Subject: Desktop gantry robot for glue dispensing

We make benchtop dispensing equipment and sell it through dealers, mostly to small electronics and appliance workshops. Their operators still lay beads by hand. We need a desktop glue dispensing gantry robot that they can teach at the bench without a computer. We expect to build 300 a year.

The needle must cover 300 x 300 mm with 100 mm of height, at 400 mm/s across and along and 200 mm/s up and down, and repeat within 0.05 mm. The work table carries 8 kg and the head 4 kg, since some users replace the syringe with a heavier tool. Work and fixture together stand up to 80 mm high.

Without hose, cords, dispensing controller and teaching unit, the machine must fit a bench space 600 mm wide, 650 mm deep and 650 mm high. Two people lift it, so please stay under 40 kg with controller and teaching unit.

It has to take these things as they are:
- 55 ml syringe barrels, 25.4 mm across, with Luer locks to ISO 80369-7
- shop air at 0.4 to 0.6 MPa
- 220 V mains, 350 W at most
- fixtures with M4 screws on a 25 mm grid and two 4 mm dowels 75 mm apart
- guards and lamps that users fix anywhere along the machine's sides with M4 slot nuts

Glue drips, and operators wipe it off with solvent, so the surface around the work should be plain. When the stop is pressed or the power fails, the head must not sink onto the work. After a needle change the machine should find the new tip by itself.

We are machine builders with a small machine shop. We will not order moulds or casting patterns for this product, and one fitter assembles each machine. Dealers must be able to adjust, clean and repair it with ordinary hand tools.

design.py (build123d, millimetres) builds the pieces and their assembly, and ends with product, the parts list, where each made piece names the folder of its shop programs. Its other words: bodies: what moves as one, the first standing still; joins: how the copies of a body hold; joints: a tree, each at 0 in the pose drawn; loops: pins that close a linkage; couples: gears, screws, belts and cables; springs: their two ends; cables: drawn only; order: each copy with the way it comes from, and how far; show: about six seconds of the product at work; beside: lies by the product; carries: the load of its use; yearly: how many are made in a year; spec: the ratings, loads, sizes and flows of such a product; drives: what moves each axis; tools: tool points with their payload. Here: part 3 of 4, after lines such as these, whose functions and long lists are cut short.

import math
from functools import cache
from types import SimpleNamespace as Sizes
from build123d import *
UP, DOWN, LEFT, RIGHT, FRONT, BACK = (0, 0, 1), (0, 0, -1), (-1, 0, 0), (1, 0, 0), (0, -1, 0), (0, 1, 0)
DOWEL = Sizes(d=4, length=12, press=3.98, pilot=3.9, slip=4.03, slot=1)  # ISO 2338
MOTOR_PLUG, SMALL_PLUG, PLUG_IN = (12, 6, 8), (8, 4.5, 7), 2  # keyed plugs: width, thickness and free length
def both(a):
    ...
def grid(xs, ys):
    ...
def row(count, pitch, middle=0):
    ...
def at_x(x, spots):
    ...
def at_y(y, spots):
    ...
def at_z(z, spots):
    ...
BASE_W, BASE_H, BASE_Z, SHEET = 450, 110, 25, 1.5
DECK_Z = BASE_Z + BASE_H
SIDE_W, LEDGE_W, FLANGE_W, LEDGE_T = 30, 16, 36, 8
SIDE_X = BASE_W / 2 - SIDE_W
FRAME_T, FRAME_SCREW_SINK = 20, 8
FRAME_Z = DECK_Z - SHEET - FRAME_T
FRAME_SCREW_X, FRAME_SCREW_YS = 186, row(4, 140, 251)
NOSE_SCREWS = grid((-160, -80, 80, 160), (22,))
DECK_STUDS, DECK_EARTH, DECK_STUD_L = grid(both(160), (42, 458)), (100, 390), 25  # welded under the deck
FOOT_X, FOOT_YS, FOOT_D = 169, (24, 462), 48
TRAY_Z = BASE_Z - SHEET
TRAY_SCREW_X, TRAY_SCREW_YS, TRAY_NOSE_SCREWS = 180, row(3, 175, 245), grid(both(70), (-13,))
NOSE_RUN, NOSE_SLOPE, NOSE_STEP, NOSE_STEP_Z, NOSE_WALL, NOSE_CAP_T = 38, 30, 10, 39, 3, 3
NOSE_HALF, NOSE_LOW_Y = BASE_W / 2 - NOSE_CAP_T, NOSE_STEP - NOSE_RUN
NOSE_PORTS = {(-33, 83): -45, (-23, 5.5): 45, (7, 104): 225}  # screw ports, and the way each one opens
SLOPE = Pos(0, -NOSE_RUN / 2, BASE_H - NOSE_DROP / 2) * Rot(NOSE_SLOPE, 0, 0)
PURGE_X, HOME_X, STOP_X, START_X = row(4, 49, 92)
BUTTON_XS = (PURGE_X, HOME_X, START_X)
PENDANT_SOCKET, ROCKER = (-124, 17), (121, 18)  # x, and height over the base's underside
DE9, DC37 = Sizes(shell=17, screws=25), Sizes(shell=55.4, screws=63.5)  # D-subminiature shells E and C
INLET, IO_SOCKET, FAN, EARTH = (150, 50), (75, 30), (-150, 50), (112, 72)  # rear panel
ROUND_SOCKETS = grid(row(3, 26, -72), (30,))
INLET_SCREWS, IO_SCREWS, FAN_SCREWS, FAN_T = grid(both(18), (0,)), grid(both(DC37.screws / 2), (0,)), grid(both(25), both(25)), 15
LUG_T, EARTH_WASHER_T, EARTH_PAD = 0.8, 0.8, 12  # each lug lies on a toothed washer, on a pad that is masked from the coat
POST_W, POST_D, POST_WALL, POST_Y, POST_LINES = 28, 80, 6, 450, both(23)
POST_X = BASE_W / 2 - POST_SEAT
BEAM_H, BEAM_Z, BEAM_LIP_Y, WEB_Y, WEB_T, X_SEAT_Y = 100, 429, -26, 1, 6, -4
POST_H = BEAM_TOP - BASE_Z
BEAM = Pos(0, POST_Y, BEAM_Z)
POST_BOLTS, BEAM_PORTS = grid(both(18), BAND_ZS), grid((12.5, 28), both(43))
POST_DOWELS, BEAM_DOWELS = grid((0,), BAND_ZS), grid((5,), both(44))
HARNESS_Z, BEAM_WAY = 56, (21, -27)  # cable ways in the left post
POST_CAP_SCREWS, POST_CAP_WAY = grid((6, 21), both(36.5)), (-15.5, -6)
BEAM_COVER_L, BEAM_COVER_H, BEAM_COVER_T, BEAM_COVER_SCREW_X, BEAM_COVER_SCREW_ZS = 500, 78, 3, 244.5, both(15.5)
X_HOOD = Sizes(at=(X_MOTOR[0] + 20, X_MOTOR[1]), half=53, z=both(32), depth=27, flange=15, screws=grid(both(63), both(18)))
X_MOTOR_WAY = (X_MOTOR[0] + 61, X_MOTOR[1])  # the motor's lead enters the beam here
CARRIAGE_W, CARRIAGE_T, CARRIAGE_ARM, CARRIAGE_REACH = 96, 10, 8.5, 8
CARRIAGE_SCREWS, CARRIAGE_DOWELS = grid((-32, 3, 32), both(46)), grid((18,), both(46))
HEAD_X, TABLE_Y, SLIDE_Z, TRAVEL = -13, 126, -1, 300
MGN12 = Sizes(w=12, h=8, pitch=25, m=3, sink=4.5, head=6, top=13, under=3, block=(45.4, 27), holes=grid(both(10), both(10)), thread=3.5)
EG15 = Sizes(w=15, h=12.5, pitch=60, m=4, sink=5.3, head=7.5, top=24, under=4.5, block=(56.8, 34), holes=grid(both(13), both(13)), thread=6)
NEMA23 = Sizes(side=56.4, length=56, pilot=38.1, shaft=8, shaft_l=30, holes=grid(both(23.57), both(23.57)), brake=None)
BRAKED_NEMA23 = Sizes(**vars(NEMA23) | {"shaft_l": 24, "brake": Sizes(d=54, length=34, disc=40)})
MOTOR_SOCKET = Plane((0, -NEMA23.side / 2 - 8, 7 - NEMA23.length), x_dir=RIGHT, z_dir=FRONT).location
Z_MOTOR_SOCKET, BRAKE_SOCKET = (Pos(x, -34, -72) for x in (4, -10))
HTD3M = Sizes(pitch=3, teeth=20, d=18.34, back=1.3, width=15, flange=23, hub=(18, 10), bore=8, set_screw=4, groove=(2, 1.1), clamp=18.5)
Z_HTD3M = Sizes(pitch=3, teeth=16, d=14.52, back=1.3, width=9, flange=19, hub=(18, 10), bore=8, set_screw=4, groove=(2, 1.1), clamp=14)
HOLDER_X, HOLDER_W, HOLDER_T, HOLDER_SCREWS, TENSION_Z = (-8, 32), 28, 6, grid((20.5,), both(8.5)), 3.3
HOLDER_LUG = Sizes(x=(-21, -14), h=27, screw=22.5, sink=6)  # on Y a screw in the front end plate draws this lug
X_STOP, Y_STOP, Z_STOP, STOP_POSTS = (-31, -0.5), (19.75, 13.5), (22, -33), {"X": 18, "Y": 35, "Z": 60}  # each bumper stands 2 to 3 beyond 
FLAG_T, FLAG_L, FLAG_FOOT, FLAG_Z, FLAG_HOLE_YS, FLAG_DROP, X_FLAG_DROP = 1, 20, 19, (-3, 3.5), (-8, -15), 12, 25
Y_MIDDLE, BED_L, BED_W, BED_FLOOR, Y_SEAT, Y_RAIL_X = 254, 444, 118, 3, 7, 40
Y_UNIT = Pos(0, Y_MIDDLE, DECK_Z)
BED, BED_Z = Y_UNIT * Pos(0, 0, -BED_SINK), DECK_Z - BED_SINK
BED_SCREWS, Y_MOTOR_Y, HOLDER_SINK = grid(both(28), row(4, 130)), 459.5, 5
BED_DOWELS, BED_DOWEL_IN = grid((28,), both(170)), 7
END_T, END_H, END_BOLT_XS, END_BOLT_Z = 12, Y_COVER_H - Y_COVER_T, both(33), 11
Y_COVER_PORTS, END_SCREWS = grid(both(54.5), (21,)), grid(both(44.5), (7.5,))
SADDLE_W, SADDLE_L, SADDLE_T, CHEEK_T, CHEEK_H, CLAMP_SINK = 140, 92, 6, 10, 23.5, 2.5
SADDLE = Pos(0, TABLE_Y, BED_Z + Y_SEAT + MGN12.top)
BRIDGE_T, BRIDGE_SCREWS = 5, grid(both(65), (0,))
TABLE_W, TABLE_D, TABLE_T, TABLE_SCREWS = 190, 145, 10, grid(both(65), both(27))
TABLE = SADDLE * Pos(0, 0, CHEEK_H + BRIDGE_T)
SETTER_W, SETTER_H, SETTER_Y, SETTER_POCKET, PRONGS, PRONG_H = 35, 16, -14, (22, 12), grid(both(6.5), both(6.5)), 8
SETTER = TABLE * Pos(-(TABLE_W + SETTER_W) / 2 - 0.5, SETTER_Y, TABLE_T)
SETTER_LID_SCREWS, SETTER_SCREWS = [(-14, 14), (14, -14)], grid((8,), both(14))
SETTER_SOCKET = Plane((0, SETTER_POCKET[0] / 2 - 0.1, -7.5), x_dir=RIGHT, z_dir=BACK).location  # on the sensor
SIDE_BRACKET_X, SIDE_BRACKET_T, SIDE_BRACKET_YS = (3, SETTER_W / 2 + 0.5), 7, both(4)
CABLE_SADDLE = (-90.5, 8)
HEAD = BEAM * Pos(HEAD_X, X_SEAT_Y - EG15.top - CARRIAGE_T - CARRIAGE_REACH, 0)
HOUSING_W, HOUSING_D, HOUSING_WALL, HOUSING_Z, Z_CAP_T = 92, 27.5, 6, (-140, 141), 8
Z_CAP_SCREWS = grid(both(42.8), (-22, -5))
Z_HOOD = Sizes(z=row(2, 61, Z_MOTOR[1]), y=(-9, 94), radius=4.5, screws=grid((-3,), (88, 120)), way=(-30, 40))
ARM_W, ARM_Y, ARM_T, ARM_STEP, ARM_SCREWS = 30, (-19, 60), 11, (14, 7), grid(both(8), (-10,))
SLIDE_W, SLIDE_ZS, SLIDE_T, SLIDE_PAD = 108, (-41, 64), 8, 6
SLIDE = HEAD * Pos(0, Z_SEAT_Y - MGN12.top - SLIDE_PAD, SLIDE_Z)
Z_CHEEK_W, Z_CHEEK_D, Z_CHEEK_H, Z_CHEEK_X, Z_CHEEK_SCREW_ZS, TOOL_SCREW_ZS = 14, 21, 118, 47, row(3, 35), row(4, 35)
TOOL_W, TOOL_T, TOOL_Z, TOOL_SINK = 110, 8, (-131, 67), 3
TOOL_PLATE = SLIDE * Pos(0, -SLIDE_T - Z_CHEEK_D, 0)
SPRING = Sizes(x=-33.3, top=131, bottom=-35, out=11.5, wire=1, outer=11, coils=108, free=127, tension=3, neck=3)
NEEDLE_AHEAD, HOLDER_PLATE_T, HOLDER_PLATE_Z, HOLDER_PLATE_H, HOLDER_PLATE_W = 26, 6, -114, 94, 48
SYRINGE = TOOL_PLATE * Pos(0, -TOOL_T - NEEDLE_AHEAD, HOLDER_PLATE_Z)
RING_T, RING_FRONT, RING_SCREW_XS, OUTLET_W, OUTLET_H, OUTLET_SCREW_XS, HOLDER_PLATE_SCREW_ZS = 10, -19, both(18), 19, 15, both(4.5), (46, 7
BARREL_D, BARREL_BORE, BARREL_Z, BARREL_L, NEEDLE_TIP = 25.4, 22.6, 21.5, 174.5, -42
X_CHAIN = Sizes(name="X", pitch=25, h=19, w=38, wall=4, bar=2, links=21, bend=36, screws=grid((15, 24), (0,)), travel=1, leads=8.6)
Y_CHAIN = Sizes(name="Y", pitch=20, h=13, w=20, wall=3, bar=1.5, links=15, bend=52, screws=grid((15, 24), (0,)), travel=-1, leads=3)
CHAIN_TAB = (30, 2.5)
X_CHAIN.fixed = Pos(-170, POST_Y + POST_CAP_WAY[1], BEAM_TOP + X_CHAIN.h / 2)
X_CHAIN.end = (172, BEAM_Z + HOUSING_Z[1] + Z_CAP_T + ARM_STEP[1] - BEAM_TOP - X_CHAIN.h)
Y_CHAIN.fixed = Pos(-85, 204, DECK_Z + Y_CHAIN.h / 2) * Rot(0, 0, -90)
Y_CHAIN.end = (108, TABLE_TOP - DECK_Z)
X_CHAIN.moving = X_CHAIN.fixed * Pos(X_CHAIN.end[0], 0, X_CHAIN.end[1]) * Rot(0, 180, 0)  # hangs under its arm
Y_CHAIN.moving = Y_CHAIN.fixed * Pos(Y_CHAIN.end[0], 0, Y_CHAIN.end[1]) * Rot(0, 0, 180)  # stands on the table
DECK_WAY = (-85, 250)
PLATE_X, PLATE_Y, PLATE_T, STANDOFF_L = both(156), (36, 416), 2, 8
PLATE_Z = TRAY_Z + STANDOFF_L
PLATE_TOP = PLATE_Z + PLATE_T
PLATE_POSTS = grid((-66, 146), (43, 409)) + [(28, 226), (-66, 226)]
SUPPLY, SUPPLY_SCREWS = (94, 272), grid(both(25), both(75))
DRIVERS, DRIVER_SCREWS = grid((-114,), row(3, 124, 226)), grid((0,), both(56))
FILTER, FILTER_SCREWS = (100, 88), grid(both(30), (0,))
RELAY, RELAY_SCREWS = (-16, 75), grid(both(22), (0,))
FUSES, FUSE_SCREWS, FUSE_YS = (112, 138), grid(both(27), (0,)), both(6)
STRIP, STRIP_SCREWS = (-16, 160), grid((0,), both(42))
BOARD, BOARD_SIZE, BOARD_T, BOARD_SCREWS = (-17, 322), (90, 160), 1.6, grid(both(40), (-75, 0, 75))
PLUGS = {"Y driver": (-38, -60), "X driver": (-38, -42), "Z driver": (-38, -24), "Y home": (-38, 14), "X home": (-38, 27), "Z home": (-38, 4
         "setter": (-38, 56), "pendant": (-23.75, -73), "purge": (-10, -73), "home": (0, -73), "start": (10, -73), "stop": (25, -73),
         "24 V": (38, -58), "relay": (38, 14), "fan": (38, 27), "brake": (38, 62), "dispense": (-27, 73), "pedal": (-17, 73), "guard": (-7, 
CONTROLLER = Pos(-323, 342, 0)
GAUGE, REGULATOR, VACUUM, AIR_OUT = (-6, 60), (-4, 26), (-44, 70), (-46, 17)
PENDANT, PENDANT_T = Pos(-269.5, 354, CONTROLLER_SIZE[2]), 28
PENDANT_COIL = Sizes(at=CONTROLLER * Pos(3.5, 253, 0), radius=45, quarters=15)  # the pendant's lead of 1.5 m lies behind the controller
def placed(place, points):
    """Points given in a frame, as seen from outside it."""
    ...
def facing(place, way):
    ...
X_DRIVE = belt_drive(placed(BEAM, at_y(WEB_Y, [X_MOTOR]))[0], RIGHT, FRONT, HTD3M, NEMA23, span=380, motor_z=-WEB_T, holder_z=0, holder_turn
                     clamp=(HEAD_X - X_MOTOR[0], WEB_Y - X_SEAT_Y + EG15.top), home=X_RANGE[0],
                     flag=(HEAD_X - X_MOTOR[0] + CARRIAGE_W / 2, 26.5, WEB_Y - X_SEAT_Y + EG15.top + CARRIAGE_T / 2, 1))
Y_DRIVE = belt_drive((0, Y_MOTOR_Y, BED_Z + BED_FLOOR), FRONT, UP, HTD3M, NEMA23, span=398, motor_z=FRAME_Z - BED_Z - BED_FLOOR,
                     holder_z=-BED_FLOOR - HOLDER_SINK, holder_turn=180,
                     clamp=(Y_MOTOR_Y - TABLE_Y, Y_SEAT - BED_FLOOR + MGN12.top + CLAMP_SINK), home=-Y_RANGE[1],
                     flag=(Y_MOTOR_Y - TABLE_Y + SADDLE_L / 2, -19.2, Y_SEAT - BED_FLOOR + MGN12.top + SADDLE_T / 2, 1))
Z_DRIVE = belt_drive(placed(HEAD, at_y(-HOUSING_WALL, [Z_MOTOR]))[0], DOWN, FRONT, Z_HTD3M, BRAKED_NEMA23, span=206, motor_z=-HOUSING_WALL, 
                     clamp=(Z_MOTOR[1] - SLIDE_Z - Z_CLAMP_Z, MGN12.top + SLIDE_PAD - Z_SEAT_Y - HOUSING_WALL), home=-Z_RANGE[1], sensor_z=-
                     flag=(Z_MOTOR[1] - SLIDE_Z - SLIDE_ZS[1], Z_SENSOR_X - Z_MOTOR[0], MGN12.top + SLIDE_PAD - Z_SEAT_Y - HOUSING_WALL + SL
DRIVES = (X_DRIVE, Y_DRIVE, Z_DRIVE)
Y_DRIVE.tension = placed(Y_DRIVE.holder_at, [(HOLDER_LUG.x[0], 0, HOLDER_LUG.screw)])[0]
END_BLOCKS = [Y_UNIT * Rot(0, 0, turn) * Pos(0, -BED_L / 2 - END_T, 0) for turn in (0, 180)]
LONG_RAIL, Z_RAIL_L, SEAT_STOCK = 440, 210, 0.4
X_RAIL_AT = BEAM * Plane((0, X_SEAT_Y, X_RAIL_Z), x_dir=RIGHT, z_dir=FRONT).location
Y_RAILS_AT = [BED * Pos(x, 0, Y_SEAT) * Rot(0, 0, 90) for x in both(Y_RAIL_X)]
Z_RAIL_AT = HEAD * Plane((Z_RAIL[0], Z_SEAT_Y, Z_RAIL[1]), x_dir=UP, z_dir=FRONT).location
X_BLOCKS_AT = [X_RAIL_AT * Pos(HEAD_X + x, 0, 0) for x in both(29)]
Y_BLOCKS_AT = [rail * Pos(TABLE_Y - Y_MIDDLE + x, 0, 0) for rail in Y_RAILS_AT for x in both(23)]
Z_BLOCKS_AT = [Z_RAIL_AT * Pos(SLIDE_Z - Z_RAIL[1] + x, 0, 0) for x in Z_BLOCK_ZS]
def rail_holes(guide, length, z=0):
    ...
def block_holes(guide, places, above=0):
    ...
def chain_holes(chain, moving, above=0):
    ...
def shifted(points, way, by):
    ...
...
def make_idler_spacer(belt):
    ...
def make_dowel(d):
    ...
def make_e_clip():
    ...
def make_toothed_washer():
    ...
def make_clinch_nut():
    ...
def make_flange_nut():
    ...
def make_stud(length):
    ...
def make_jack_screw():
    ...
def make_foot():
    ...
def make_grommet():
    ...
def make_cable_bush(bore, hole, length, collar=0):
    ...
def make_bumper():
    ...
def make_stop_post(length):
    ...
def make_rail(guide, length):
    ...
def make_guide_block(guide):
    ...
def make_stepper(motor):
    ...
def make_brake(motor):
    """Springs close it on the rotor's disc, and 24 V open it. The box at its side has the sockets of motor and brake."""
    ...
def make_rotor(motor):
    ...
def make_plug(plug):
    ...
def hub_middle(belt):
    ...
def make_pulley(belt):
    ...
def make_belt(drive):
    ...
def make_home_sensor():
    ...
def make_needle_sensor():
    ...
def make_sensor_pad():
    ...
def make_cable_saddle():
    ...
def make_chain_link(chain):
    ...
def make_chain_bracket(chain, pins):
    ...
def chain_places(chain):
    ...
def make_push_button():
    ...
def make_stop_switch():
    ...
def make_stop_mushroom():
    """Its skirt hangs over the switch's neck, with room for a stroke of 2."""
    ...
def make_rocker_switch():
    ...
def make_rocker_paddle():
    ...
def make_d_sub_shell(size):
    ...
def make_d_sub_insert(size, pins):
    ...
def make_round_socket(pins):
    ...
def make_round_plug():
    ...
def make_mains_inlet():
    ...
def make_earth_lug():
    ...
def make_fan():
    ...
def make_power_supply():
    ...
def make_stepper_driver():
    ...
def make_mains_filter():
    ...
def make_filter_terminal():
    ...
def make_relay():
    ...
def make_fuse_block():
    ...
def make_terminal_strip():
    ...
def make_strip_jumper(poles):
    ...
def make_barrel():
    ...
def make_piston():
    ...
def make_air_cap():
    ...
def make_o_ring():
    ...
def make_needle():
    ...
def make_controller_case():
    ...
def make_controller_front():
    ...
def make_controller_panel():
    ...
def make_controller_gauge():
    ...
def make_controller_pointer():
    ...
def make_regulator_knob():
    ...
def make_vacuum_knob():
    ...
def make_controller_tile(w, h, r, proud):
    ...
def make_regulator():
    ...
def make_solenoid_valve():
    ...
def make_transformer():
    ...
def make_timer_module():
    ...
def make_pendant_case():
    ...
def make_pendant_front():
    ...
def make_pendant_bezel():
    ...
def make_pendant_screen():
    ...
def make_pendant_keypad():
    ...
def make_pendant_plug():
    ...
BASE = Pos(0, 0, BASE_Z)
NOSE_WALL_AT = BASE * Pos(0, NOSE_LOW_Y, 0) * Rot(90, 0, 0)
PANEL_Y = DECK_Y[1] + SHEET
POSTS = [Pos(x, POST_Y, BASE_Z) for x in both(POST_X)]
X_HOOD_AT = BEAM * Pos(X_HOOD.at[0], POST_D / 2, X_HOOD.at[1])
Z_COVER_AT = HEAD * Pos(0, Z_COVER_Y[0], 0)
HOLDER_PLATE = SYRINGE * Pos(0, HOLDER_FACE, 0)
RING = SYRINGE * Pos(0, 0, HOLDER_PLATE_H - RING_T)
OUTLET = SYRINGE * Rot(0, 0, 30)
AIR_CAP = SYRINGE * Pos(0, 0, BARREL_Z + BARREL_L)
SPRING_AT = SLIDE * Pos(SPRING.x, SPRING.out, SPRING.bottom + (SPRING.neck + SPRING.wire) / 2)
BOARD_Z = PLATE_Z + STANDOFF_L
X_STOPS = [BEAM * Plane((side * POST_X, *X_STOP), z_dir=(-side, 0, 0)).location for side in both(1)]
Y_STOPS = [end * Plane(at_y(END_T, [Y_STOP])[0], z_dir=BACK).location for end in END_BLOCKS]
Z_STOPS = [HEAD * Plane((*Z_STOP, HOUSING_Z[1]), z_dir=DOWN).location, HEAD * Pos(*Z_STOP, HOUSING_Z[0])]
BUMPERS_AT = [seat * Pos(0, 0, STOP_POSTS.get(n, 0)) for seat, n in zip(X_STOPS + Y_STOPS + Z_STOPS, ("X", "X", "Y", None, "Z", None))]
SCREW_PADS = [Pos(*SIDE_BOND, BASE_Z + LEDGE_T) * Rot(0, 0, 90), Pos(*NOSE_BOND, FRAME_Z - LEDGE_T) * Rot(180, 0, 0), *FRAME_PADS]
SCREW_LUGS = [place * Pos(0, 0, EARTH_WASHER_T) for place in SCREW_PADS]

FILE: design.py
DOWELS_AT = [*[BED * Plane((x, y, DOWEL.length - BED_DOWEL_IN), z_dir=DOWN).location for x, y in BED_DOWELS],
             *[Plane((side * (POST_X + POST_WALL), *spot), z_dir=(-side, 0, 0)).location
               for pair in (about((POST_Y, BASE_Z), POST_DOWELS), about((POST_Y, BEAM_Z), BEAM_DOWELS)) for side in both(1) for spot in pair]]
MOTOR_PLUGS_AT = [d.case_at * socket for d, socket in zip(DRIVES, (MOTOR_SOCKET, MOTOR_SOCKET, Z_MOTOR_SOCKET))]
SENSOR_PLUGS_AT = [d.sensor_at * Rot(180, 0, 0) for d in DRIVES]
BRAKE_PLUG_AT, SETTER_PLUG_AT = Z_DRIVE.case_at * BRAKE_SOCKET, SETTER * Pos(0, 0, SETTER_H) * SETTER_SOCKET
PENDANT_PLUG = CONTROLLER * Pos(8, 138, 0) * Rot(0, 0, 90)


def on_panel(spot, out=0):
    return Plane((spot[0], PANEL_Y + out, BASE_Z + spot[1]), x_dir=LEFT, z_dir=BACK).location


def on_slope(x, out=0):
    return BASE * SLOPE * Pos(x, 0, out)


def under_deck(spot, below=0):
    return Pos(*spot, DECK_Z - SHEET - below) * Rot(180, 0, 0)


# The inlet's earth lies under a nut of its own
STUD_PADS = [on_panel(EARTH, -SHEET - above) * Rot(180, 0, turn) for above, turn in ((0, 0), (EARTH_WASHER_T + LUG_T + 3.2, 180))]
STUD_PADS += [under_deck(DECK_EARTH)]
STUD_LUGS = [place * Pos(0, 0, EARTH_WASHER_T) for place in STUD_PADS]

# Every screw: its standard, the body that carries it, and the place of each copy
SCREWS = {}


def screws(name, size, body, *sets):
    """sets: points under the heads, and the way the screws go in."""
    standard, thread = size.split(" M")
    SCREWS[name] = Sizes(size=size, shape=(standard, *map(int, thread.split("x"))), body=body, spots=[(p, tuple(-v for v in way)) for points, way in sets for p in points])


def fitted(name):
    return [Plane(p, z_dir=out).location * make_screw(*SCREWS[name].shape) for p, out in SCREWS[name].spots]


screws("Frame screw", "ISO4762 M5x20", "frame", (at_z(FRAME_Z + FRAME_T - FRAME_SCREW_SINK, grid(both(FRAME_SCREW_X), FRAME_SCREW_YS)), DOWN))
screws("Nose screw", "ISO4762 M5x20", "frame", (at_z(FRAME_Z + FRAME_T - FRAME_SCREW_SINK, NOSE_SCREWS), DOWN))
screws("Nose cap screw", "ISO7380 M4x10", "frame", *[(placed(BASE, at_x(s * BASE_W / 2, NOSE_PORTS)), (-s, 0, 0)) for s in both(1)])
screws("Tray screw", "ISO7380 M4x8", "frame", (at_z(TRAY_Z, grid(both(TRAY_SCREW_X), TRAY_SCREW_YS) + TRAY_NOSE_SCREWS), UP))
screws("Plate screw", "ISO7380 M4x8", "frame", (at_z(PLATE_TOP, PLATE_POSTS), DOWN))
screws("Supply screw", "ISO7380 M4x6", "frame", (at_z(PLATE_Z, about(SUPPLY, SUPPLY_SCREWS)), UP))
screws("Driver screw", "ISO7380 M4x10", "frame", (at_z(PLATE_TOP + 4, electrics_threads()[:6]), DOWN))
screws("Component screw", "ISO7380 M4x8", "frame", (at_z(PLATE_TOP + 2, electrics_threads()[6:]), DOWN))
screws("Board screw", "ISO7380 M3x6", "frame", (at_z(BOARD_Z + BOARD_T, about(BOARD, BOARD_SCREWS)), DOWN))
screws("Panel screw", "ISO7380 M4x8", "frame", (placed(BASE, at_y(PANEL_Y, panel_screws())), FRONT))
screws("Inlet screw", "ISO7380 M3x8", "frame", (placed(on_panel(INLET), at_z(3, INLET_SCREWS)), FRONT))
screws("Fan screw", "ISO7380 M3x20", "frame", (placed(on_panel(FAN), at_z(0, FAN_SCREWS)), FRONT))
screws("Earth screw", "ISO7380 M4x8", "frame", *[(placed(lug, [(0, 0, LUG_T)]), facing(lug, DOWN)) for lug in SCREW_LUGS])
screws("Bed screw", "ISO7380 M4x12", "frame", (placed(BED, at_z(BED_FLOOR, BED_SCREWS)), DOWN))
screws("End block screw", "ISO4762 M4x20", "frame", *[(placed(e, [(x, END_T / 2, END_BOLT_Z) for x in END_BOLT_XS]), DOWN) for e in END_BLOCKS])
screws("Y cover screw", "ISO7380 M3x8", "frame", *[(placed(e, at_y(-SHEET, Y_COVER_PORTS + END_SCREWS)), way) for e, way in zip(END_BLOCKS, (BACK, FRONT))])
screws("Y rail screw", "ISO4762 M3x10", "frame", *[(placed(rail, rail_holes(MGN12, LONG_RAIL, MGN12.h - MGN12.sink)), DOWN) for rail in Y_RAILS_AT])
screws("Saddle screw", "ISO4762 M3x6", "table", (block_holes(MGN12, Y_BLOCKS_AT, SADDLE_T - 3), DOWN))
screws("Bridge screw", "ISO10642 M4x12", "table", (placed(TABLE, at_z(0, BRIDGE_SCREWS)), DOWN))
screws("Table screw", "ISO4762 M5x20", "table", (placed(TABLE, at_z(TABLE_T - 5.5, TABLE_SCREWS)), DOWN))
screws("Side bracket screw", "ISO4762 M3x20", "table", (placed(SETTER, [(SIDE_BRACKET_X[0], y, -SIDE_BRACKET_T / 2) for y in SIDE_BRACKET_YS]), RIGHT))
screws("Setter screw", "ISO7380 M3x12", "table", (placed(SETTER, at_z(-SIDE_BRACKET_T, SETTER_SCREWS)), UP))
screws("Setter lid screw", "ISO7380 M3x6", "table", (placed(SETTER, at_z(SETTER_H + SHEET, SETTER_LID_SCREWS)), DOWN))
screws("Cable saddle screw", "ISO4762 M4x20", "table", (placed(TABLE, at_z(TABLE_T + 12, [CABLE_SADDLE])), DOWN))
screws("Post bolt", "ISO4762 M6x16", "frame", *[(placed(p, at_x(s * POST_WALL, POST_BOLTS)), (-s, 0, 0)) for p, s in zip(POSTS, both(1))])
screws("Beam bolt", "ISO4762 M6x16", "frame", *[(placed(BEAM, at_x(s * (POST_X + POST_WALL), BEAM_PORTS)), (-s, 0, 0)) for s in both(1)])
screws("Post cap screw", "ISO7380 M3x6", "frame", *[(placed(p, [(s * x, y, POST_H + SHEET) for x, y in POST_CAP_SCREWS]), DOWN) for p, s in zip(POSTS, both(1))])
screws("Beam cover screw", "ISO7380 M4x10", "frame", (placed(BEAM, at_y(-POST_D / 2 - BEAM_COVER_T, grid(both(BEAM_COVER_SCREW_X), BEAM_COVER_SCREW_ZS))), BACK))
screws("X motor cover screw", "ISO7380 M3x6", "frame", (placed(X_HOOD_AT, at_y(SHEET, X_HOOD.screws)), FRONT))
screws("X rail screw", "ISO4762 M4x16", "frame", (placed(X_RAIL_AT, rail_holes(EG15, LONG_RAIL, EG15.h - EG15.sink)), BACK))
screws("Carriage screw", "ISO4762 M4x10", "head", (block_holes(EG15, X_BLOCKS_AT, CARRIAGE_T - 5), BACK))
screws("Housing screw", "ISO10642 M4x16", "head", (placed(HEAD, at_y(-HOUSING_WALL, CARRIAGE_SCREWS)), BACK))
screws("Z rail screw", "ISO4762 M3x10", "head", (placed(Z_RAIL_AT, rail_holes(MGN12, Z_RAIL_L, MGN12.h - MGN12.sink)), BACK))
screws("Z cap screw", "ISO7380 M3x12", "head", (placed(HEAD, at_z(HOUSING_Z[1] + Z_CAP_T, Z_CAP_SCREWS)), DOWN))
screws("Head bar screw", "ISO7380 M3x12", "head", (placed(HEAD, at_z(HOUSING_Z[0] - Z_CAP_T, Z_CAP_SCREWS)), UP))
screws("Z cover screw", "ISO7380 M3x8", "head", (placed(Z_COVER_AT, z_cover_screws(top=True)), BACK))
screws("Z cover lower screw", "ISO10642 M3x8", "head", (placed(Z_COVER_AT, z_cover_screws(top=False)), BACK))
screws("Z motor cover screw", "ISO7380 M3x6", "head", *[(placed(HEAD, at_x(s * (HOUSING_W / 2 + SHEET), Z_HOOD.screws)), (-s, 0, 0)) for s in both(1)])
screws("Arm screw", "ISO10642 M4x16", "head", (placed(ARM, at_z(ARM_T, ARM_SCREWS)), DOWN))
screws("Slide screw", "ISO4762 M3x12", "slide", (block_holes(MGN12, Z_BLOCKS_AT, SLIDE_T + SLIDE_PAD - 5), BACK))
screws("Cheek screw", "ISO10642 M4x16", "slide", (placed(SLIDE, at_y(0, grid(both(Z_CHEEK_X), Z_CHEEK_SCREW_ZS))), FRONT))
screws("Tool plate screw", "ISO7380 M5x16", "slide", (placed(TOOL_PLATE, at_y(TOOL_SINK - TOOL_T, grid(both(Z_CHEEK_X), TOOL_SCREW_ZS))), BACK))
screws("Syringe plate screw", "ISO10642 M4x12", "slide", (placed(HOLDER_PLATE, [(0, 0, z) for z in HOLDER_PLATE_SCREW_ZS]), BACK))
screws("Syringe holder screw", "ISO10642 M3x12", "slide", (placed(HOLDER_PLATE, at_y(HOLDER_PLATE_T, holder_plate_screws())), FRONT))
screws("Pinch screw", "ISO4762 M4x8", "slide", (placed(RING, [(0, -BARREL_D / 2 - 8, RING_T / 2)]), BACK))

screws("X motor screw", "ISO4762 M4x10", "frame", (shifted(X_DRIVE.motor_screws, BACK, 5), FRONT))
screws("Y motor screw", "ISO4762 M4x12", "frame", (shifted(Y_DRIVE.motor_screws, DOWN, 5), UP))
screws("Z motor screw", "ISO4762 M4x10", "head", (shifted(Z_DRIVE.motor_screws, BACK, 5), FRONT))
screws("X tension screw", "ISO4762 M3x20", "frame", ([(POST_X + POST_WALL, *X_DRIVE.tension[1:])], LEFT))
screws("Y tension screw", "ISO4762 M4x20", "frame", ([(Y_DRIVE.tension[0], END_BLOCKS[0].position.Y + HOLDER_LUG.sink, Y_DRIVE.tension[2])], BACK))
screws("Z tension screw", "ISO4762 M3x20", "head", ([(*Z_DRIVE.tension[:2], BEAM_Z + HOUSING_Z[0] - Z_CAP_T)], UP))

# name, drive, the body that carries it, the body that it moves, the wall that its clamp's screws pass
AXES = (("X", X_DRIVE, "frame", "head", CARRIAGE_T), ("Y", Y_DRIVE, "frame", "table", SADDLE_T - CLAMP_SINK), ("Z", Z_DRIVE, "head", "slide", SLIDE_T))
for n, d, fixed, moving, wall in AXES:
    on_deck, flat = d is Y_DRIVE, d.belt.bore / 2 - 0.5 + d.belt.set_screw + 1
    screws(f"{n} pulley screw", f"ISO4026 M{d.belt.set_screw}x{d.belt.set_screw + 1}", f"{n} rotor",
           *[(placed(d.belt_at, [(flat * x, flat * y, hub_middle(d.belt))]), facing(d.belt_at, (-x, -y, 0))) for x, y in ((1, 0), (0, 1))])
    screws(f"{n} holder screw", "ISO7380 M4x12", fixed, (shifted(d.holder_screws, d.out, HOLDER_T), d.into))
    screws(f"{n} sensor screw", f"ISO7380 M3x{12 if on_deck else 8}", fixed, (shifted(d.sensor_screws, d.out, 3), d.into))
    screws(f"{n} clamp screw", f"ISO10642 M4x{12 if on_deck else 16}", moving, (shifted(d.clamp_screws, d.out, wall), d.into))
    screws(f"{n} clamp plate screw", "ISO4762 M3x8", moving, (d.jaw_screws, d.into))
    screws(f"{n} flag screw", "ISO7380 M3x6", moving, (shifted(d.flag_screws, facing(d.flag_at, RIGHT), FLAG_T), facing(d.flag_at, LEFT)))
CHAINS = ((X_CHAIN, "head"), (Y_CHAIN, "table"))
for chain, moving in CHAINS:
    screws(f"{chain.name} chain foot screw", "ISO10642 M3x8", "frame", (chain_holes(chain, False, CHAIN_TAB[1]), DOWN))
    screws(f"{chain.name} chain end screw", "ISO10642 M3x6", moving, (chain_holes(chain, True, CHAIN_TAB[1]), facing(chain.moving, DOWN)))

if __name__ == "__main__":
    nose_cap, foot, button, round_socket, jack_screw = make_nose_cap(), make_foot(), make_push_button(), make_round_socket(2), make_jack_screw()
    button_nut, socket_nut, grommet, driver = make_nut(19, 22, 3), make_nut(16, 19, 3), make_grommet(), make_stepper_driver()
    plate_standoff, board_standoff = ring(4, 7.1, (0, STANDOFF_L)), ring(3, 4.2, (0, STANDOFF_L))
    stepper, rotor, pulley, wheel, pin, holder = make_stepper(NEMA23), make_rotor(NEMA23), make_pulley(HTD3M), make_idler(), make_idler_pin(), make_idler_holder()
    inner_ring, outer_ring, e_clip = ring(8, 10.6, (0, 5)), make_outer_ring(), make_e_clip()
    clamp, clamp_plate, home_flag, sensor, bumper = make_belt_clamp(), make_clamp_plate(), make_home_flag(), make_home_sensor(), make_bumper()
    y_rail, small_block, x_block = make_rail(MGN12, LONG_RAIL), make_guide_block(MGN12), make_guide_block(EG15)
    cheek, spring_post, x_link, y_link = make_z_cheek(), make_spring_post(), make_chain_link(X_CHAIN), make_chain_link(Y_CHAIN)
    lug, small_nut, clinch_nut, beam_bush = make_earth_lug(), make_nut(3, 5.5, 2.4), make_clinch_nut(), make_cable_bush(14, 16, POST_WALL)
    end_plate, end_cap, deck_stud, deck_nut = make_y_end_plate(), make_y_end_cap(), make_stud(DECK_STUD_L), make_flange_nut()
    toothed_washer, frame_dowel, motor_plug, sensor_plug = make_toothed_washer(), make_dowel(DOWEL.d), make_plug(MOTOR_PLUG), make_plug(SMALL_PLUG)
    small_key, bezel_ring = make_controller_tile(6, 6, 2.9, 4), ring(13, 19, (0, 2))
    assembly = Compound(children=[
        BASE * Pos(SIDE_X, 0, 0) * make_right_side_member(),  # Right side member-1
        BASE * Pos(-SIDE_X, 0, 0) * make_left_side_member(),  # Left side member-1
        Pos(0, 0, FRAME_Z) * make_frame_plate(),  # Frame plate-1
        BASE * make_nose(),  # Nose-1
        *[BASE * Plane.YZ.offset(x).location * nose_cap for x in (-BASE_W / 2, NOSE_HALF)],  # Nose cap
        Pos(0, 0, DECK_Z - SHEET) * make_deck(),  # Deck-1
        *[under_deck(spot) * deck_stud for spot in [*DECK_STUDS, DECK_EARTH]],  # Deck stud
        *[under_deck(spot, FRAME_T) * deck_nut for spot in DECK_STUDS],  # Deck nut
        *[place * frame_dowel for place in DOWELS_AT],  # Frame dowel
        Pos(0, 0, TRAY_Z) * make_tray(),  # Tray-1
        *[Pos(x, y, 0) * foot for x, y in grid(both(FOOT_X), FOOT_YS)],  # Foot
        BASE * Pos(0, PANEL_Y, 0) * Rot(90, 0, 0) * make_rear_panel(),  # Rear panel-1
        *[on_slope(x) * button for x in BUTTON_XS],  # Push button
        *[on_slope(x, -NOSE_WALL - 3) * button_nut for x in BUTTON_XS],  # Button nut
        on_slope(STOP_X) * make_stop_switch(),  # Stop switch-1
        on_slope(STOP_X) * make_stop_mushroom(),  # Stop button-1
        on_slope(STOP_X, -NOSE_WALL - 3) * socket_nut,  # Stop nut-1
        NOSE_WALL_AT * Pos(*ROCKER) * make_rocker_switch(),  # Mains switch-1
        NOSE_WALL_AT * Pos(*ROCKER) * make_rocker_paddle(),  # Mains rocker-1
        NOSE_WALL_AT * Pos(*PENDANT_SOCKET) * make_d_sub_shell(DE9),  # Pendant socket shell-1
        NOSE_WALL_AT * Pos(*PENDANT_SOCKET) * make_d_sub_insert(DE9, 9),  # Pendant socket-1
        *[NOSE_WALL_AT * Pos(*PENDANT_SOCKET) * Pos(x, 0, 1) * jack_screw for x in both(DE9.screws / 2)],  # Jack screw
        on_panel(IO_SOCKET) * make_d_sub_shell(DC37),  # IO socket shell-1
        on_panel(IO_SOCKET) * make_d_sub_insert(DC37, 37),  # IO socket-1
        *[on_panel(IO_SOCKET) * Pos(x, 0, 1) * jack_screw for x in both(DC37.screws / 2)],  # Jack screw
        *[on_panel(spot) * round_socket for spot in ROUND_SOCKETS[:2]],  # Round socket
        on_panel(ROUND_SOCKETS[2]) * make_round_socket(3),  # Guard socket-1
        on_panel(ROUND_SOCKETS[2]) * make_round_plug(),  # Guard link plug-1
        *[on_panel(spot, -SHEET - 3) * socket_nut for spot in ROUND_SOCKETS],  # Socket nut
        on_panel(ROUND_SOCKETS[0]) * make_round_plug(),  # Trigger plug-1
        on_panel(INLET) * make_mains_inlet(),  # Mains inlet-1
        on_panel(FAN, -SHEET) * Rot(180, 0, 0) * make_fan(),  # Fan-1
        STUD_PADS[0] * Pos(0, 0, -SHEET) * make_stud(12),  # Earth stud-1
        *[place * toothed_washer for place in STUD_PADS + SCREW_PADS],  # Earth washer
        *[place * lug for place in STUD_LUGS + SCREW_LUGS],  # Earth lug
        *[place * Pos(0, 0, LUG_T) * make_nut(4, 7, 3.2) for place in STUD_LUGS],  # Earth nut
        *[on_panel(spot, -SHEET - 2.4) * small_nut for spot in about(INLET, INLET_SCREWS) + about(IO_SOCKET, IO_SCREWS)],  # Panel nut
        *[on_panel(spot, -SHEET - FAN_T - 2.4) * small_nut for spot in about(FAN, FAN_SCREWS)],  # Panel nut
        *[Pos(x, y, PLATE_Z) * Rot(180, 0, 0) * clinch_nut for x, y in electrics_threads()],  # Clinch nut
        *[Pos(x, y, TRAY_Z) * plate_standoff for x, y in PLATE_POSTS],  # Plate standoff
        Pos(0, 0, PLATE_Z) * make_electrics_plate(),  # Electrics plate-1
        Pos(*SUPPLY, PLATE_TOP) * make_power_supply(),  # Power supply-1
        *[Pos(x, y, PLATE_TOP) * driver for x, y in DRIVERS],  # Stepper driver
        Pos(*FILTER, PLATE_TOP) * make_mains_filter(),  # Mains filter-1
        *[Pos(x, y, PLATE_TOP + 28) * make_filter_terminal() for x, y in about(FILTER, grid(both(10), both(19)))],  # Filter terminal
        Pos(*RELAY, PLATE_TOP) * make_relay(),  # Stop relay-1
        Pos(*FUSES, PLATE_TOP) * make_fuse_block(),  # Fuse block-1
        Pos(*STRIP, PLATE_TOP) * make_terminal_strip(),  # Terminal strip-1
        Pos(*STRIP, PLATE_TOP) * Pos(0, -22, 0) * make_strip_jumper(2),  # Drive rail jumper-1
        Pos(*STRIP, PLATE_TOP) * Pos(0, 5.5, 0) * make_strip_jumper(3),  # Return jumper-1
        *[Pos(x, y, PLATE_Z) * board_standoff for x, y in about(BOARD, BOARD_SCREWS)],  # Board standoff
        Pos(*BOARD, BOARD_Z) * make_motion_board(),  # Motion board-1
        BED * make_y_bed(),  # Y bed-1
        *[place * y_rail for place in Y_RAILS_AT],  # Y rail
        *[place * small_block for place in Y_BLOCKS_AT],  # Y guide block
        *[place * end_plate for place in END_BLOCKS],  # Y end plate
        *[place * Rot(90, 0, 0) * end_cap for place in END_BLOCKS],  # Y end cap
        Y_UNIT * make_y_cover(),  # Y cover-1
        SADDLE * make_y_saddle(),  # Y saddle-1
        SADDLE * Pos(0, 0, CHEEK_H) * make_saddle_bridge(),  # Saddle bridge-1
        TABLE * make_table(),  # Table-1
        SETTER * make_side_bracket(),  # Side bracket-1
        SETTER * make_setter_block(),  # Setter block-1
        SETTER * Pos(0, 0, SETTER_H - SETTER_POCKET[1]) * make_sensor_pad(),  # Sensor pad-1
        SETTER * Pos(0, 0, SETTER_H) * make_needle_sensor(),  # Needle sensor-1
        SETTER_PLUG_AT * make_plug(SMALL_PLUG),  # Needle sensor plug-1
        SETTER * Pos(0, 0, SETTER_H) * make_setter_lid(),  # Setter lid-1
        TABLE * Pos(*CABLE_SADDLE, TABLE_T) * make_cable_saddle(),  # Cable saddle-1
        POSTS[0] * make_left_post(),  # Left post-1
        POSTS[1] * make_right_post(),  # Right post-1
        POSTS[0] * Pos(0, 0, POST_H) * make_left_post_cap(),  # Left post cap-1
        POSTS[1] * Pos(0, 0, POST_H) * make_right_post_cap(),  # Right post cap-1
        BEAM * make_beam(),  # Beam-1
        BEAM * Pos(0, -POST_D / 2, 0) * make_beam_cover(),  # Beam cover-1
        X_HOOD_AT * make_x_motor_cover(),  # X motor cover-1
        X_RAIL_AT * make_rail(EG15, LONG_RAIL),  # X rail-1
        *[place * x_block for place in X_BLOCKS_AT],  # X guide block
        HEAD * make_x_carriage(),  # X carriage-1
        *[HEAD * Pos(x, 8, z) * Rot(90, 0, 0) * make_dowel(3) for x, z in CARRIAGE_DOWELS],  # Dowel
        HEAD * make_z_housing(),  # Z housing-1
        HEAD * Pos(0, 0, HOUSING_Z[1]) * make_z_cap(),  # Z cap-1
        HEAD * Pos(0, 0, HOUSING_Z[0] - Z_CAP_T) * make_lower_head_bar(),  # Lower head bar-1
        Z_COVER_AT * make_z_cover(),  # Z cover-1
        HEAD * make_z_motor_cover(),  # Z motor cover-1
        ARM * make_chain_arm(),  # Chain arm-1
        Z_RAIL_AT * make_rail(MGN12, Z_RAIL_L),  # Z rail-1
        *[place * small_block for place in Z_BLOCKS_AT],  # Z guide block
        SLIDE * make_z_slide(),  # Z slide-1
        *[SLIDE * Pos(x, -SLIDE_T, 0) * cheek for x in both(Z_CHEEK_X)],  # Z cheek
        HEAD * Pos(SPRING.x, -HOUSING_WALL, SPRING.top) * Rot(90, 0, 0) * spring_post,  # Spring post-1
        SLIDE * Pos(SPRING.x, 0, SPRING.bottom) * Rot(-90, 0, 0) * spring_post,  # Spring post-2
        SPRING_AT * make_z_spring(),  # Z spring-1
        TOOL_PLATE * make_tool_plate(),  # Tool plate-1
        HOLDER_PLATE * make_syringe_plate(),  # Syringe plate-1
        RING * make_syringe_clamp(),  # Syringe clamp-1
        SYRINGE * make_outlet_block(),  # Outlet block-1
        OUTLET * Pos(0, 0, OUTLET_H) * make_outlet_fitting(),  # Outlet fitting-1
        OUTLET * make_nozzle(),  # Nozzle-1
        OUTLET * Pos(0, 0, NEEDLE_TIP) * make_needle(),  # Needle-1
        SYRINGE * Pos(0, 0, BARREL_Z) * make_barrel(),  # Syringe barrel-1
        SYRINGE * Pos(0, 0, 150) * make_piston(),  # Syringe piston-1
        AIR_CAP * make_air_cap(),  # Air cap-1
        AIR_CAP * Pos(0, 0, -5.65) * make_o_ring(),  # Cap O-ring-1
        *[d.case_at * stepper for d in DRIVES[:2]],  # Stepper motor
        *[place * motor_plug for place in MOTOR_PLUGS_AT[:2]],  # Stepper plug
        *[d.motor_at * rotor for d in DRIVES[:2]],  # Stepper rotor
        *[d.belt_at * pulley for d in DRIVES[:2]],  # Pulley
        *[d.idler_at * wheel for d in DRIVES[:2]],  # Idler
        *[d.pin_at * pin for d in DRIVES[:2]],  # Idler pin
        *[d.idler_at * make_idler_spacer(HTD3M) for d in DRIVES[:2]],  # Idler spacer
        *[d.clamp_at * clamp for d in DRIVES[:2]],  # Belt clamp
        *[d.jaw_at * clamp_plate for d in DRIVES[:2]],  # Clamp plate
        Z_DRIVE.case_at * make_stepper(BRAKED_NEMA23),  # Z stepper motor-1
        Z_DRIVE.case_at * make_brake(BRAKED_NEMA23),  # Z brake-1
        MOTOR_PLUGS_AT[2] * make_plug(MOTOR_PLUG),  # Z stepper plug-1
        BRAKE_PLUG_AT * make_plug(SMALL_PLUG),  # Z brake plug-1
        Z_DRIVE.motor_at * make_rotor(BRAKED_NEMA23),  # Z stepper rotor-1
        Z_DRIVE.belt_at * make_pulley(Z_HTD3M),  # Z pulley-1
        Z_DRIVE.idler_at * make_z_idler(),  # Z idler-1
        Z_DRIVE.pin_at * make_z_idler_pin(),  # Z idler pin-1
        Z_DRIVE.idler_at * make_idler_spacer(Z_HTD3M),  # Z idler spacer-1
        Z_DRIVE.clamp_at * make_z_belt_clamp(),  # Z belt clamp-1
        Z_DRIVE.jaw_at * make_z_clamp_plate(),  # Z clamp plate-1
        X_DRIVE.belt_at * make_belt(X_DRIVE),  # X belt-1
        Y_DRIVE.belt_at * make_belt(Y_DRIVE),  # Y belt-1
        Z_DRIVE.belt_at * make_belt(Z_DRIVE),  # Z belt-1
        *[d.holder_at * holder for d in (X_DRIVE, Z_DRIVE)],  # Idler holder
        Y_DRIVE.holder_at * make_y_idler_holder(),  # Y idler holder-1
        *[place * inner_ring for d in DRIVES for place in d.bearings_at],  # Bearing inner ring
        *[place * outer_ring for d in DRIVES for place in d.bearings_at],  # Bearing outer ring
        *[d.idler_at * Pos(0, 0, d.belt.width + 3.12) * e_clip for d in DRIVES],  # E-clip
        *[d.sensor_at * sensor for d in DRIVES],  # Home sensor
        *[place * sensor_plug for place in SENSOR_PLUGS_AT],  # Home sensor plug
        X_DRIVE.flag_at * make_x_home_flag(),  # X home flag-1
        *[d.flag_at * home_flag for d in DRIVES[1:]],  # Home flag
        *[place * make_stop_post(STOP_POSTS["X"]) for place in X_STOPS],  # X stop post
        Y_STOPS[0] * make_stop_post(STOP_POSTS["Y"]),  # Y stop post-1
        Z_STOPS[0] * make_stop_post(STOP_POSTS["Z"]),  # Z stop post-1
        *[place * bumper for place in BUMPERS_AT],  # Bumper
        X_CHAIN.fixed * Rot(0, 0, 180) * make_chain_bracket(X_CHAIN, pins=True),  # X chain foot-1
        *[place * x_link for place in chain_places(X_CHAIN)],  # X chain link
        X_CHAIN.moving * make_chain_bracket(X_CHAIN, pins=False),  # X chain end-1
        Y_CHAIN.fixed * Rot(0, 0, 180) * make_chain_bracket(Y_CHAIN, pins=True),  # Y chain foot-1
        *[place * y_link for place in chain_places(Y_CHAIN)],  # Y chain link
        Y_CHAIN.moving * make_chain_bracket(Y_CHAIN, pins=False),  # Y chain end-1
        Pos(*DECK_WAY, DECK_Z - SHEET) * grommet,  # Grommet-1
        POSTS[0] * Pos(*POST_CAP_WAY, POST_H) * grommet,  # Grommet-2
        HEAD * Pos(*Z_HOOD.way, Z_HOOD.z[1] - SHEET) * grommet,  # Grommet-3
        Plane((-SIDE_X, POST_Y, BASE_Z + HARNESS_Z), z_dir=LEFT).location * make_cable_bush(18, 20, SIDE_W + POST_WALL, collar=1.5),  # Harness bush-1
        BEAM * Plane((-POST_X, *BEAM_WAY), z_dir=LEFT).location * beam_bush,  # Beam bush-1
        BEAM * Plane(at_y(POST_D / 2, [X_MOTOR_WAY])[0], z_dir=FRONT).location * beam_bush,  # Beam bush-2
        CONTROLLER * make_controller_case(),  # Dispenser case-1
        CONTROLLER * make_controller_front(),  # Dispenser front-1
        CONTROLLER * make_controller_panel(),  # Dispenser panel-1
        CONTROLLER * make_controller_gauge(),  # Dispenser gauge-1
        CONTROLLER * make_controller_pointer(),  # Dispenser pointer-1
        CONTROLLER * make_regulator_knob(),  # Dispenser pressure knob-1
        CONTROLLER * make_vacuum_knob(),  # Dispenser vacuum knob-1
        *[CONTROLLER * Pos(x, 0, z) * Rot(90, 0, 0) * bezel_ring for x, z in (VACUUM, AIR_OUT)],  # Dispenser collar
        CONTROLLER * Pos(AIR_OUT[0], 0, AIR_OUT[1]) * Rot(90, 0, 0) * ring(4, 12, (0, 9)),  # Dispenser outlet-1
        CONTROLLER * Pos(26.5, 0, 64.5) * make_controller_tile(27, 10, 0.5, 0.8),  # Dispenser display-1
        *[CONTROLLER * Pos(x, 0, z) * small_key for x, z in ((36.5, 53), (50, 53), (50, 67))],  # Dispenser key
        CONTROLLER * Pos(49, 0, 38.5) * make_controller_tile(12, 12, 1, 4),  # Dispenser shot key-1
        CONTROLLER * Pos(49, 0, 18.5) * make_controller_tile(13, 13, 1, 4),  # Dispenser power key-1
        CONTROLLER * make_regulator(),  # Dispenser regulator-1
        CONTROLLER * make_solenoid_valve(),  # Dispenser valve-1
        CONTROLLER * make_transformer(),  # Dispenser transformer-1
        CONTROLLER * make_timer_module(),  # Dispenser timer-1
        PENDANT * make_pendant_case(),  # Pendant case-1
        PENDANT * make_pendant_front(),  # Pendant front-1
        PENDANT * make_pendant_bezel(),  # Pendant bezel-1
        PENDANT * make_pendant_screen(),  # Pendant screen-1
        PENDANT * make_pendant_keypad(),  # Pendant keypad-1
        PENDANT_PLUG * make_pendant_plug(),  # Pendant plug-1
        *fitted("Frame screw"),  # Frame screw
        *fitted("Nose screw"),  # Nose screw
        *fitted("Nose cap screw"),  # Nose cap screw
        *fitted("Tray screw"),  # Tray screw
        *fitted("Plate screw"),  # Plate screw
        *fitted("Supply screw"),  # Supply screw
        *fitted("Driver screw"),  # Driver screw
        *fitted("Component screw"),  # Component screw
        *fitted("Board screw"),  # Board screw
        *fitted("Panel screw"),  # Panel screw
        *fitted("Inlet screw"),  # Inlet screw
        *fitted("Fan screw"),  # Fan screw
        *fitted("Earth screw"),  # Earth screw
        *fitted("Bed screw"),  # Bed screw
        *fitted("End block screw"),  # End block screw
        *fitted("Y cover screw"),  # Y cover screw
        *fitted("Y rail screw"),  # Y rail screw
        *fitted("Saddle screw"),  # Saddle screw
        *fitted("Bridge screw"),  # Bridge screw
        *fitted("Table screw"),  # Table screw
        *fitted("Side bracket screw"),  # Side bracket screw
        *fitted("Setter screw"),  # Setter screw
        *fitted("Setter lid screw"),  # Setter lid screw
        *fitted("Cable saddle screw"),  # Cable saddle screw
        *fitted("Post bolt"),  # Post bolt
        *fitted("Beam bolt"),  # Beam bolt
        *fitted("Post cap screw"),  # Post cap screw
        *fitted("Beam cover screw"),  # Beam cover screw
        *fitted("X motor cover screw"),  # X motor cover screw
        *fitted("X rail screw"),  # X rail screw
        *fitted("Carriage screw"),  # Carriage screw
        *fitted("Housing screw"),  # Housing screw
        *fitted("Z rail screw"),  # Z rail screw
        *fitted("Z cap screw"),  # Z cap screw
        *fitted("Head bar screw"),  # Head bar screw
        *fitted("Z cover screw"),  # Z cover screw
        *fitted("Z cover lower screw"),  # Z cover lower screw
        *fitted("Z motor cover screw"),  # Z motor cover screw
        *fitted("Arm screw"),  # Arm screw
        *fitted("Slide screw"),  # Slide screw
        *fitted("Cheek screw"),  # Cheek screw
        *fitted("Tool plate screw"),  # Tool plate screw
        *fitted("Syringe plate screw"),  # Syringe plate screw
        *fitted("Syringe holder screw"),  # Syringe holder screw
        *fitted("Pinch screw"),  # Pinch screw
        *fitted("X motor screw"),  # X motor screw
        *fitted("Y motor screw"),  # Y motor screw
        *fitted("Z motor screw"),  # Z motor screw
        *fitted("X tension screw"),  # X tension screw
        *fitted("Y tension screw"),  # Y tension screw
        *fitted("Z tension screw"),  # Z tension screw
        *fitted("X pulley screw"),  # X pulley screw
        *fitted("X holder screw"),  # X holder screw
        *fitted("X sensor screw"),  # X sensor screw
        *fitted("X clamp screw"),  # X clamp screw
        *fitted("X clamp plate screw"),  # X clamp plate screw
        *fitted("X flag screw"),  # X flag screw
        *fitted("Y pulley screw"),  # Y pulley screw
        *fitted("Y holder screw"),  # Y holder screw
        *fitted("Y sensor screw"),  # Y sensor screw
        *fitted("Y clamp screw"),  # Y clamp screw
        *fitted("Y clamp plate screw"),  # Y clamp plate screw
        *fitted("Y flag screw"),  # Y flag screw
        *fitted("Z pulley screw"),  # Z pulley screw
        *fitted("Z holder screw"),  # Z holder screw
        *fitted("Z sensor screw"),  # Z sensor screw
        *fitted("Z clamp screw"),  # Z clamp screw
        *fitted("Z clamp plate screw"),  # Z clamp plate screw
        *fitted("Z flag screw"),  # Z flag screw
        *fitted("X chain foot screw"),  # X chain foot screw
        *fitted("X chain end screw"),  # X chain end screw
        *fitted("Y chain foot screw"),  # Y chain foot screw
        *fitted("Y chain end screw"),  # Y chain end screw
    ])


# ---------------------------------------------------------------- harness
def run(d, corners, body="frame"):
    """Points and directions of a cable along straight runs, with each corner rounded."""
    spots = [Vector(c) for c in corners]
    ways = [(b - a).normalized() for a, b in zip(spots, spots[1:])]
    path = [(spots[0], ways[0])]
    for p, a, b in zip(spots[1:], ways, ways[1:]):
        reach = 3.3 * d * math.tan(math.radians(a.get_angle(b)) / 2)
        path += [(p - a * reach, a), (p + b * reach, b)]
    return [[body, list(p), list(way)] for p, way in path + [(spots[-1], ways[-1])]]


def cable(d, colour, *runs):
    return {"d": d, "finish": f"{colour} plastic", "through": [point for part in runs for point in part]}


def wire(d, colour, *corners):
    return cable(d, colour, run(d, corners))


def over(d, colour, start, end, level, *via):
    """A lead that rises from one terminal, crosses the base at a level and drops onto another."""
    return wire(d, colour, start, *at_z(level, [start[:2], *via, end[:2]]), end)


def inward(d, colour, place, depth, end, *via):
    """A lead from the back of a panel part down onto a terminal."""
    start, clear = placed(place, [(0, 0, -depth), (0, 0, -depth - 4 * d)])
    return wire(d, colour, start, clear, *via, (*end[:2], via[-1][2]), end)


def in_chain(chain, y, z=0):
    return [[f"{chain.name} link {k + 1}", placed(place, [(chain.pitch / 2, y, z)])[0], facing(place, RIGHT)] for k, place in enumerate(chain_places(chain))]


def coiled(d, coil):
    """A lead laid in turns on the bench, from the top one down."""
    places = [coil.at * Rot(0, 0, 90 * k) * Pos(coil.radius, 0, d / 2 + d * (coil.quarters - k) / 4) for k in range(coil.quarters + 1)]
    return [["frame", tuple(place.position), facing(place, BACK)] for place in places]


def plug(name):
    return (*about(BOARD, [PLUGS[name]])[0], BOARD_Z + BOARD_T)


def terminal(part, x, y, z):
    return (part[0] + x, part[1] + y, PLATE_TOP + z)


def supply_terminal(k):
    return terminal(SUPPLY, row(9, 9.5)[k], -99, 17)


def strip_terminal(side, k):
    return terminal(STRIP, 6 * side, row(6, 11)[k], 14.5)


def fuse_terminal(side, k):
    return terminal(FUSES, 17 * side, FUSE_YS[k], 22)


def plug_end(place, size=SMALL_PLUG):
    return placed(place, [(0, 0, size[2])])[0]


def driver_terminal(axis, y):
    return terminal(DRIVERS["YXZ".index(axis)], 32.5, y, 21)

def harness():
    riser, low, top, lane = POST_CAP_WAY[0] - POST_X, BASE_Z + HARNESS_Z, X_CHAIN.moving.position.Z, X_CHAIN.fixed.position.Y
    drop, chain_z, rocker = HEAD_X + Z_HOOD.way[0] - 0.5, X_CHAIN.fixed.position.Z + 1, NOSE_WALL_AT * Pos(*ROCKER)
    x_socket, y_socket, z_socket = (plug_end(place, MOTOR_PLUG) for place in MOTOR_PLUGS_AT)
    x_home, y_home, z_home, brake, setter = map(plug_end, [*SENSOR_PLUGS_AT, BRAKE_PLUG_AT, SETTER_PLUG_AT])
    crimp = lambda lug, side=0, out=0: placed(lug, [(11, 1.5 * side, 4 + out)])[0]
    side_lug, nose_lug, frame_lug, deck_lug = SCREW_LUGS
    up_from = lambda p, z: [p, (*p[:2], z)]
    leads = []
    for k, (colour, side) in enumerate((("brown", 1), ("blue", -1))):
        start, clear = placed(on_panel(INLET), [(-7 * side, 3, -28), (-7 * side, 3, -60)])
        end, ahead = placed(rocker, [(6, 5 * side, -28), (6, 5 * side, -45)])
        leads += [wire(2.5, colour, start, clear, (168 + 3 * side, 380, 60), (168 + 3 * side, 70, 60), ahead, end),
                  inward(2.5, colour, rocker * Pos(-6, 5 * side, 0), 28, terminal(FILTER, 10 * side, -19, 33.5), (FILTER[0] + 10 * side, 40, 84)),
                  over(2.5, colour, terminal(FILTER, 10 * side, 19, 33.5), supply_terminal(8 - k), 82)]
    leads += [
        wire(2.5, "green", *placed(on_panel(INLET), [(0, 8, -28), (0, 8, -45)]), crimp(STUD_LUGS[0], out=39), crimp(STUD_LUGS[0])),
        wire(2.5, "green", crimp(STUD_LUGS[1], -1), crimp(STUD_LUGS[1], -1, 12), (125, 440, 92), (*supply_terminal(6)[:2], 90), supply_terminal(6)),
        wire(2.5, "green", crimp(STUD_LUGS[1], 1), crimp(STUD_LUGS[1], 1, 10), crimp(frame_lug, -1, 14), crimp(frame_lug, -1)),
        over(2.5, "green", crimp(frame_lug, 1), crimp(nose_lug, -1), 87),
        over(2.5, "green", crimp(nose_lug, 1), crimp(side_lug), 78),
        over(2.5, "green", crimp(STUD_LUGS[2]), crimp(deck_lug), 99),
        over(3, "red", supply_terminal(0), fuse_terminal(-1, 1), 70),
        over(3, "red", fuse_terminal(1, 1), strip_terminal(1, 5), 70, (110, 161), (75, 188)),
        over(3, "black", supply_terminal(3), strip_terminal(1, 3), 75, (70, 155)),
        over(3, "red", supply_terminal(1), fuse_terminal(-1, 0), 66),
        over(3, "red", fuse_terminal(1, 0), terminal(RELAY, 9, 8, 32), 77, (110, 118)),
        over(3, "orange", terminal(RELAY, -9, 8, 32), strip_terminal(1, 0), 80),
        over(2.5, "red", strip_terminal(-1, 5), shifted([plug("24 V")], FRONT, 2)[0], 62),
        over(2.5, "black", strip_terminal(1, 4), shifted([plug("24 V")], BACK, 2)[0], 66, (10, 192)),
        over(3, "grey", terminal(RELAY, 9, -8, 32), plug("relay"), 104, (30, 110), (30, 300)),
        over(3, "orange", strip_terminal(-1, 0), driver_terminal("Y", 17), 68),
        over(3, "black", strip_terminal(-1, 2), driver_terminal("Y", 22), 68),
        over(3, "orange", strip_terminal(-1, 1), driver_terminal("X", 17), 77, (-60, 185)),
        over(3, "black", strip_terminal(-1, 3), driver_terminal("X", 22), 77),
        over(3, "orange", strip_terminal(1, 1), driver_terminal("Z", 17), 84, (-64, 250), (-70, 348)),
        over(3, "black", strip_terminal(-1, 4), driver_terminal("Z", 22), 80, (-60, 250), (-66, 352)),
        *[over(4, "grey", plug(f"{n} driver"), driver_terminal(n, y), z) for n, y, z in (("Y", -30, 90), ("X", -30, 71), ("Z", -18, 71))],
        *[inward(3, "grey", on_slope(x), 32, plug(name), (x, 40, 88), (x - 20, 130, z)) for x, name, z in
          ((PURGE_X, "purge", 94), (HOME_X, "home", 94), (STOP_X, "stop", 94), (START_X, "start", 99))],
        inward(4, "grey", NOSE_WALL_AT * Pos(*PENDANT_SOCKET), 10, plug("pendant"), (-105, 35, 98)),
        inward(5, "grey", on_panel(IO_SOCKET), 10, plug("I/O"), (55, 415, 80)),
        *[inward(3, "grey", on_panel(spot), 12, plug(name), (spot[0] + 8, 435, 62)) for spot, name in zip(ROUND_SOCKETS, ("dispense", "pedal", "guard"))],
        *[inward(1.6, colour, on_panel(FAN) * Pos(side - 17, 27, 0), SHEET + FAN_T, shifted([plug("fan")], FRONT, 1.25 * side)[0], (-110 - side, 420 - side, 101))
          for colour, side in (("red", 1), ("black", -1))],
        wire(5, "black", *up_from(driver_terminal("Y", 36), 106), (-95, 180, 106), (-95, 400, 106), (-75, *y_socket[1:]), y_socket),
        over(3, "grey", plug("Y home"), y_home, 103),
        wire(5, "black", *up_from(driver_terminal("X", 36), 92), (-135, 300, 92), (-135, POST_Y + 4, low - 3), (riser - 4, POST_Y + 4, low - 3),
             (riser - 4, POST_Y + 4, 150), (riser - 4, POST_Y + 21, 300), (riser - 4, POST_Y + 21, 404), (X_MOTOR_WAY[0], POST_Y + 21, 404),
             (X_MOTOR_WAY[0], POST_Y + 21, x_socket[2]), (X_MOTOR_WAY[0], *x_socket[1:]), x_socket),
        wire(3, "grey", *up_from(plug("X home"), 98), (-165, POST_Y + 4, low + 4), (riser + 3, POST_Y + 4, low + 4), (riser + 3, POST_Y + 4, 150),
             (riser + 3, POST_Y + 21, 300), (riser + 3, POST_Y + 21, 398), (x_home[0], POST_Y + 21, 398), (x_home[0], POST_Y + 21, x_home[2]), x_home),
        cable(5, "black", run(5, [*up_from(driver_terminal("Z", 36), low - 3), (-165, POST_Y - 4, low - 3), (riser - 3, POST_Y - 4, low - 3), (riser, lane - 1.8, 300),
                                  (riser, lane - 1.8, chain_z), (-200, lane - 1.8, chain_z)]), in_chain(X_CHAIN, -1.8),
              run(5, [(-15, lane - 1.8, top), (drop, lane - 1.8, top), (drop, lane - 1.8, z_socket[2]), *shifted([z_socket], FRONT, 8), z_socket], "head")),
        *[cable(3, "black", run(3, [*up_from(plug(name), level), *via, (-165, POST_Y + y, low + 4), (riser + 3, POST_Y + y, low + 4), (riser - up, lane + 2.8, 300),
                                    (riser - up, lane + 2.8, chain_z + up), (-200, lane + 2.8, chain_z + up)]), in_chain(X_CHAIN, 2.8, up),
                run(3, [(-15, lane + 2.8, top - up), (drop + up, lane + 2.8, top - up), (drop + up, lane + 2.8, end[2]), *shifted([end], BACK, ahead), end], "head"))
          for name, level, via, y, up, end, ahead in (("Z home", 93, [], 0, -1.6, z_home, 16), ("brake", 88, [(-80, 400, 88)], -4, 1.6, brake, -7))],
        cable(3, "black", run(3, [*up_from(plug("setter"), 109), (*DECK_WAY, 109), (*DECK_WAY, DECK_Z + 7.5), (DECK_WAY[0], 225, DECK_Z + 7.5)]), in_chain(Y_CHAIN, 0),
              run(3, [*placed(Y_CHAIN.moving, [(10, 0, 0), (56, 0, 0)]), (setter[0], 152, setter[2]), setter], "table")),
        wire(4, "black", *placed(on_panel(ROUND_SOCKETS[0]), [(0, 0, 30), (0, 0, 46)]), (-160, 536, 3), (-270, 525, 3), *placed(CONTROLLER, [(20, 160, 25), (20, 127, 25)])),
        cable(5, "black", run(5, placed(PENDANT, [(-5, PENDANT_T, 25), (-5, 110, 25)])), coiled(5, PENDANT_COIL),
              run(5, placed(PENDANT_PLUG, at_z(7.5, [(70, -30), (70, -55), (0, -55), (0, 0)])))),
        cable(6, "#e9e7df", run(6, placed(AIR_CAP, [(0, 0, 26), (0, 0, 28)]), "slide")[:1],
              [["slide", placed(AIR_CAP, [(-40, 4, 68)])[0], (-1, 0.35, 0)], ["head", (-105, 410, 557), (-0.4, 0.85, -0.35)]],
              [["frame", (-165, 545, 480), (-0.5, 0.65, -0.55)], ["frame", (-240, 630, 390), (-0.3, 0.4, -0.85)], ["frame", (-250, 645, 290), (-0.15, -0.3, -0.95)],
               ["frame", (-285, 575, 240), (-0.3, -0.9, -0.25)], ["frame", (-321, 440, 200), (-0.2, -0.75, -0.6)],  # slack for the head's far corner
               ["frame", (-336, 335, 100), (-0.2, -0.65, -0.7)], ["frame", (-360, 303, 42), (-0.4, 0, -0.9)], ["frame", placed(CONTROLLER, at_y(-9, [AIR_OUT]))[0], BACK]]),
        wire(4, "#e9e7df", *placed(CONTROLLER, [(-46, 109, 60), (-46, 85, 60), (-4, 60, 60), (-4, 27, 60), (-4, 27, 39)])),
        wire(4, "#e9e7df", *placed(CONTROLLER, [(-4, 38, 20), (-4, 67, 20), (-37, 67, 20)])),
        wire(4, "#e9e7df", *placed(CONTROLLER, [(AIR_OUT[0], 55, AIR_OUT[1]), (AIR_OUT[0], 3, AIR_OUT[1])])),
    ]
    return leads


# ---------------------------------------------------------------- product
def copies(name, first, last=None):
    return [f"{name}-{k}" for k in (range(first, last + 1) if last else range(1, first + 1))]
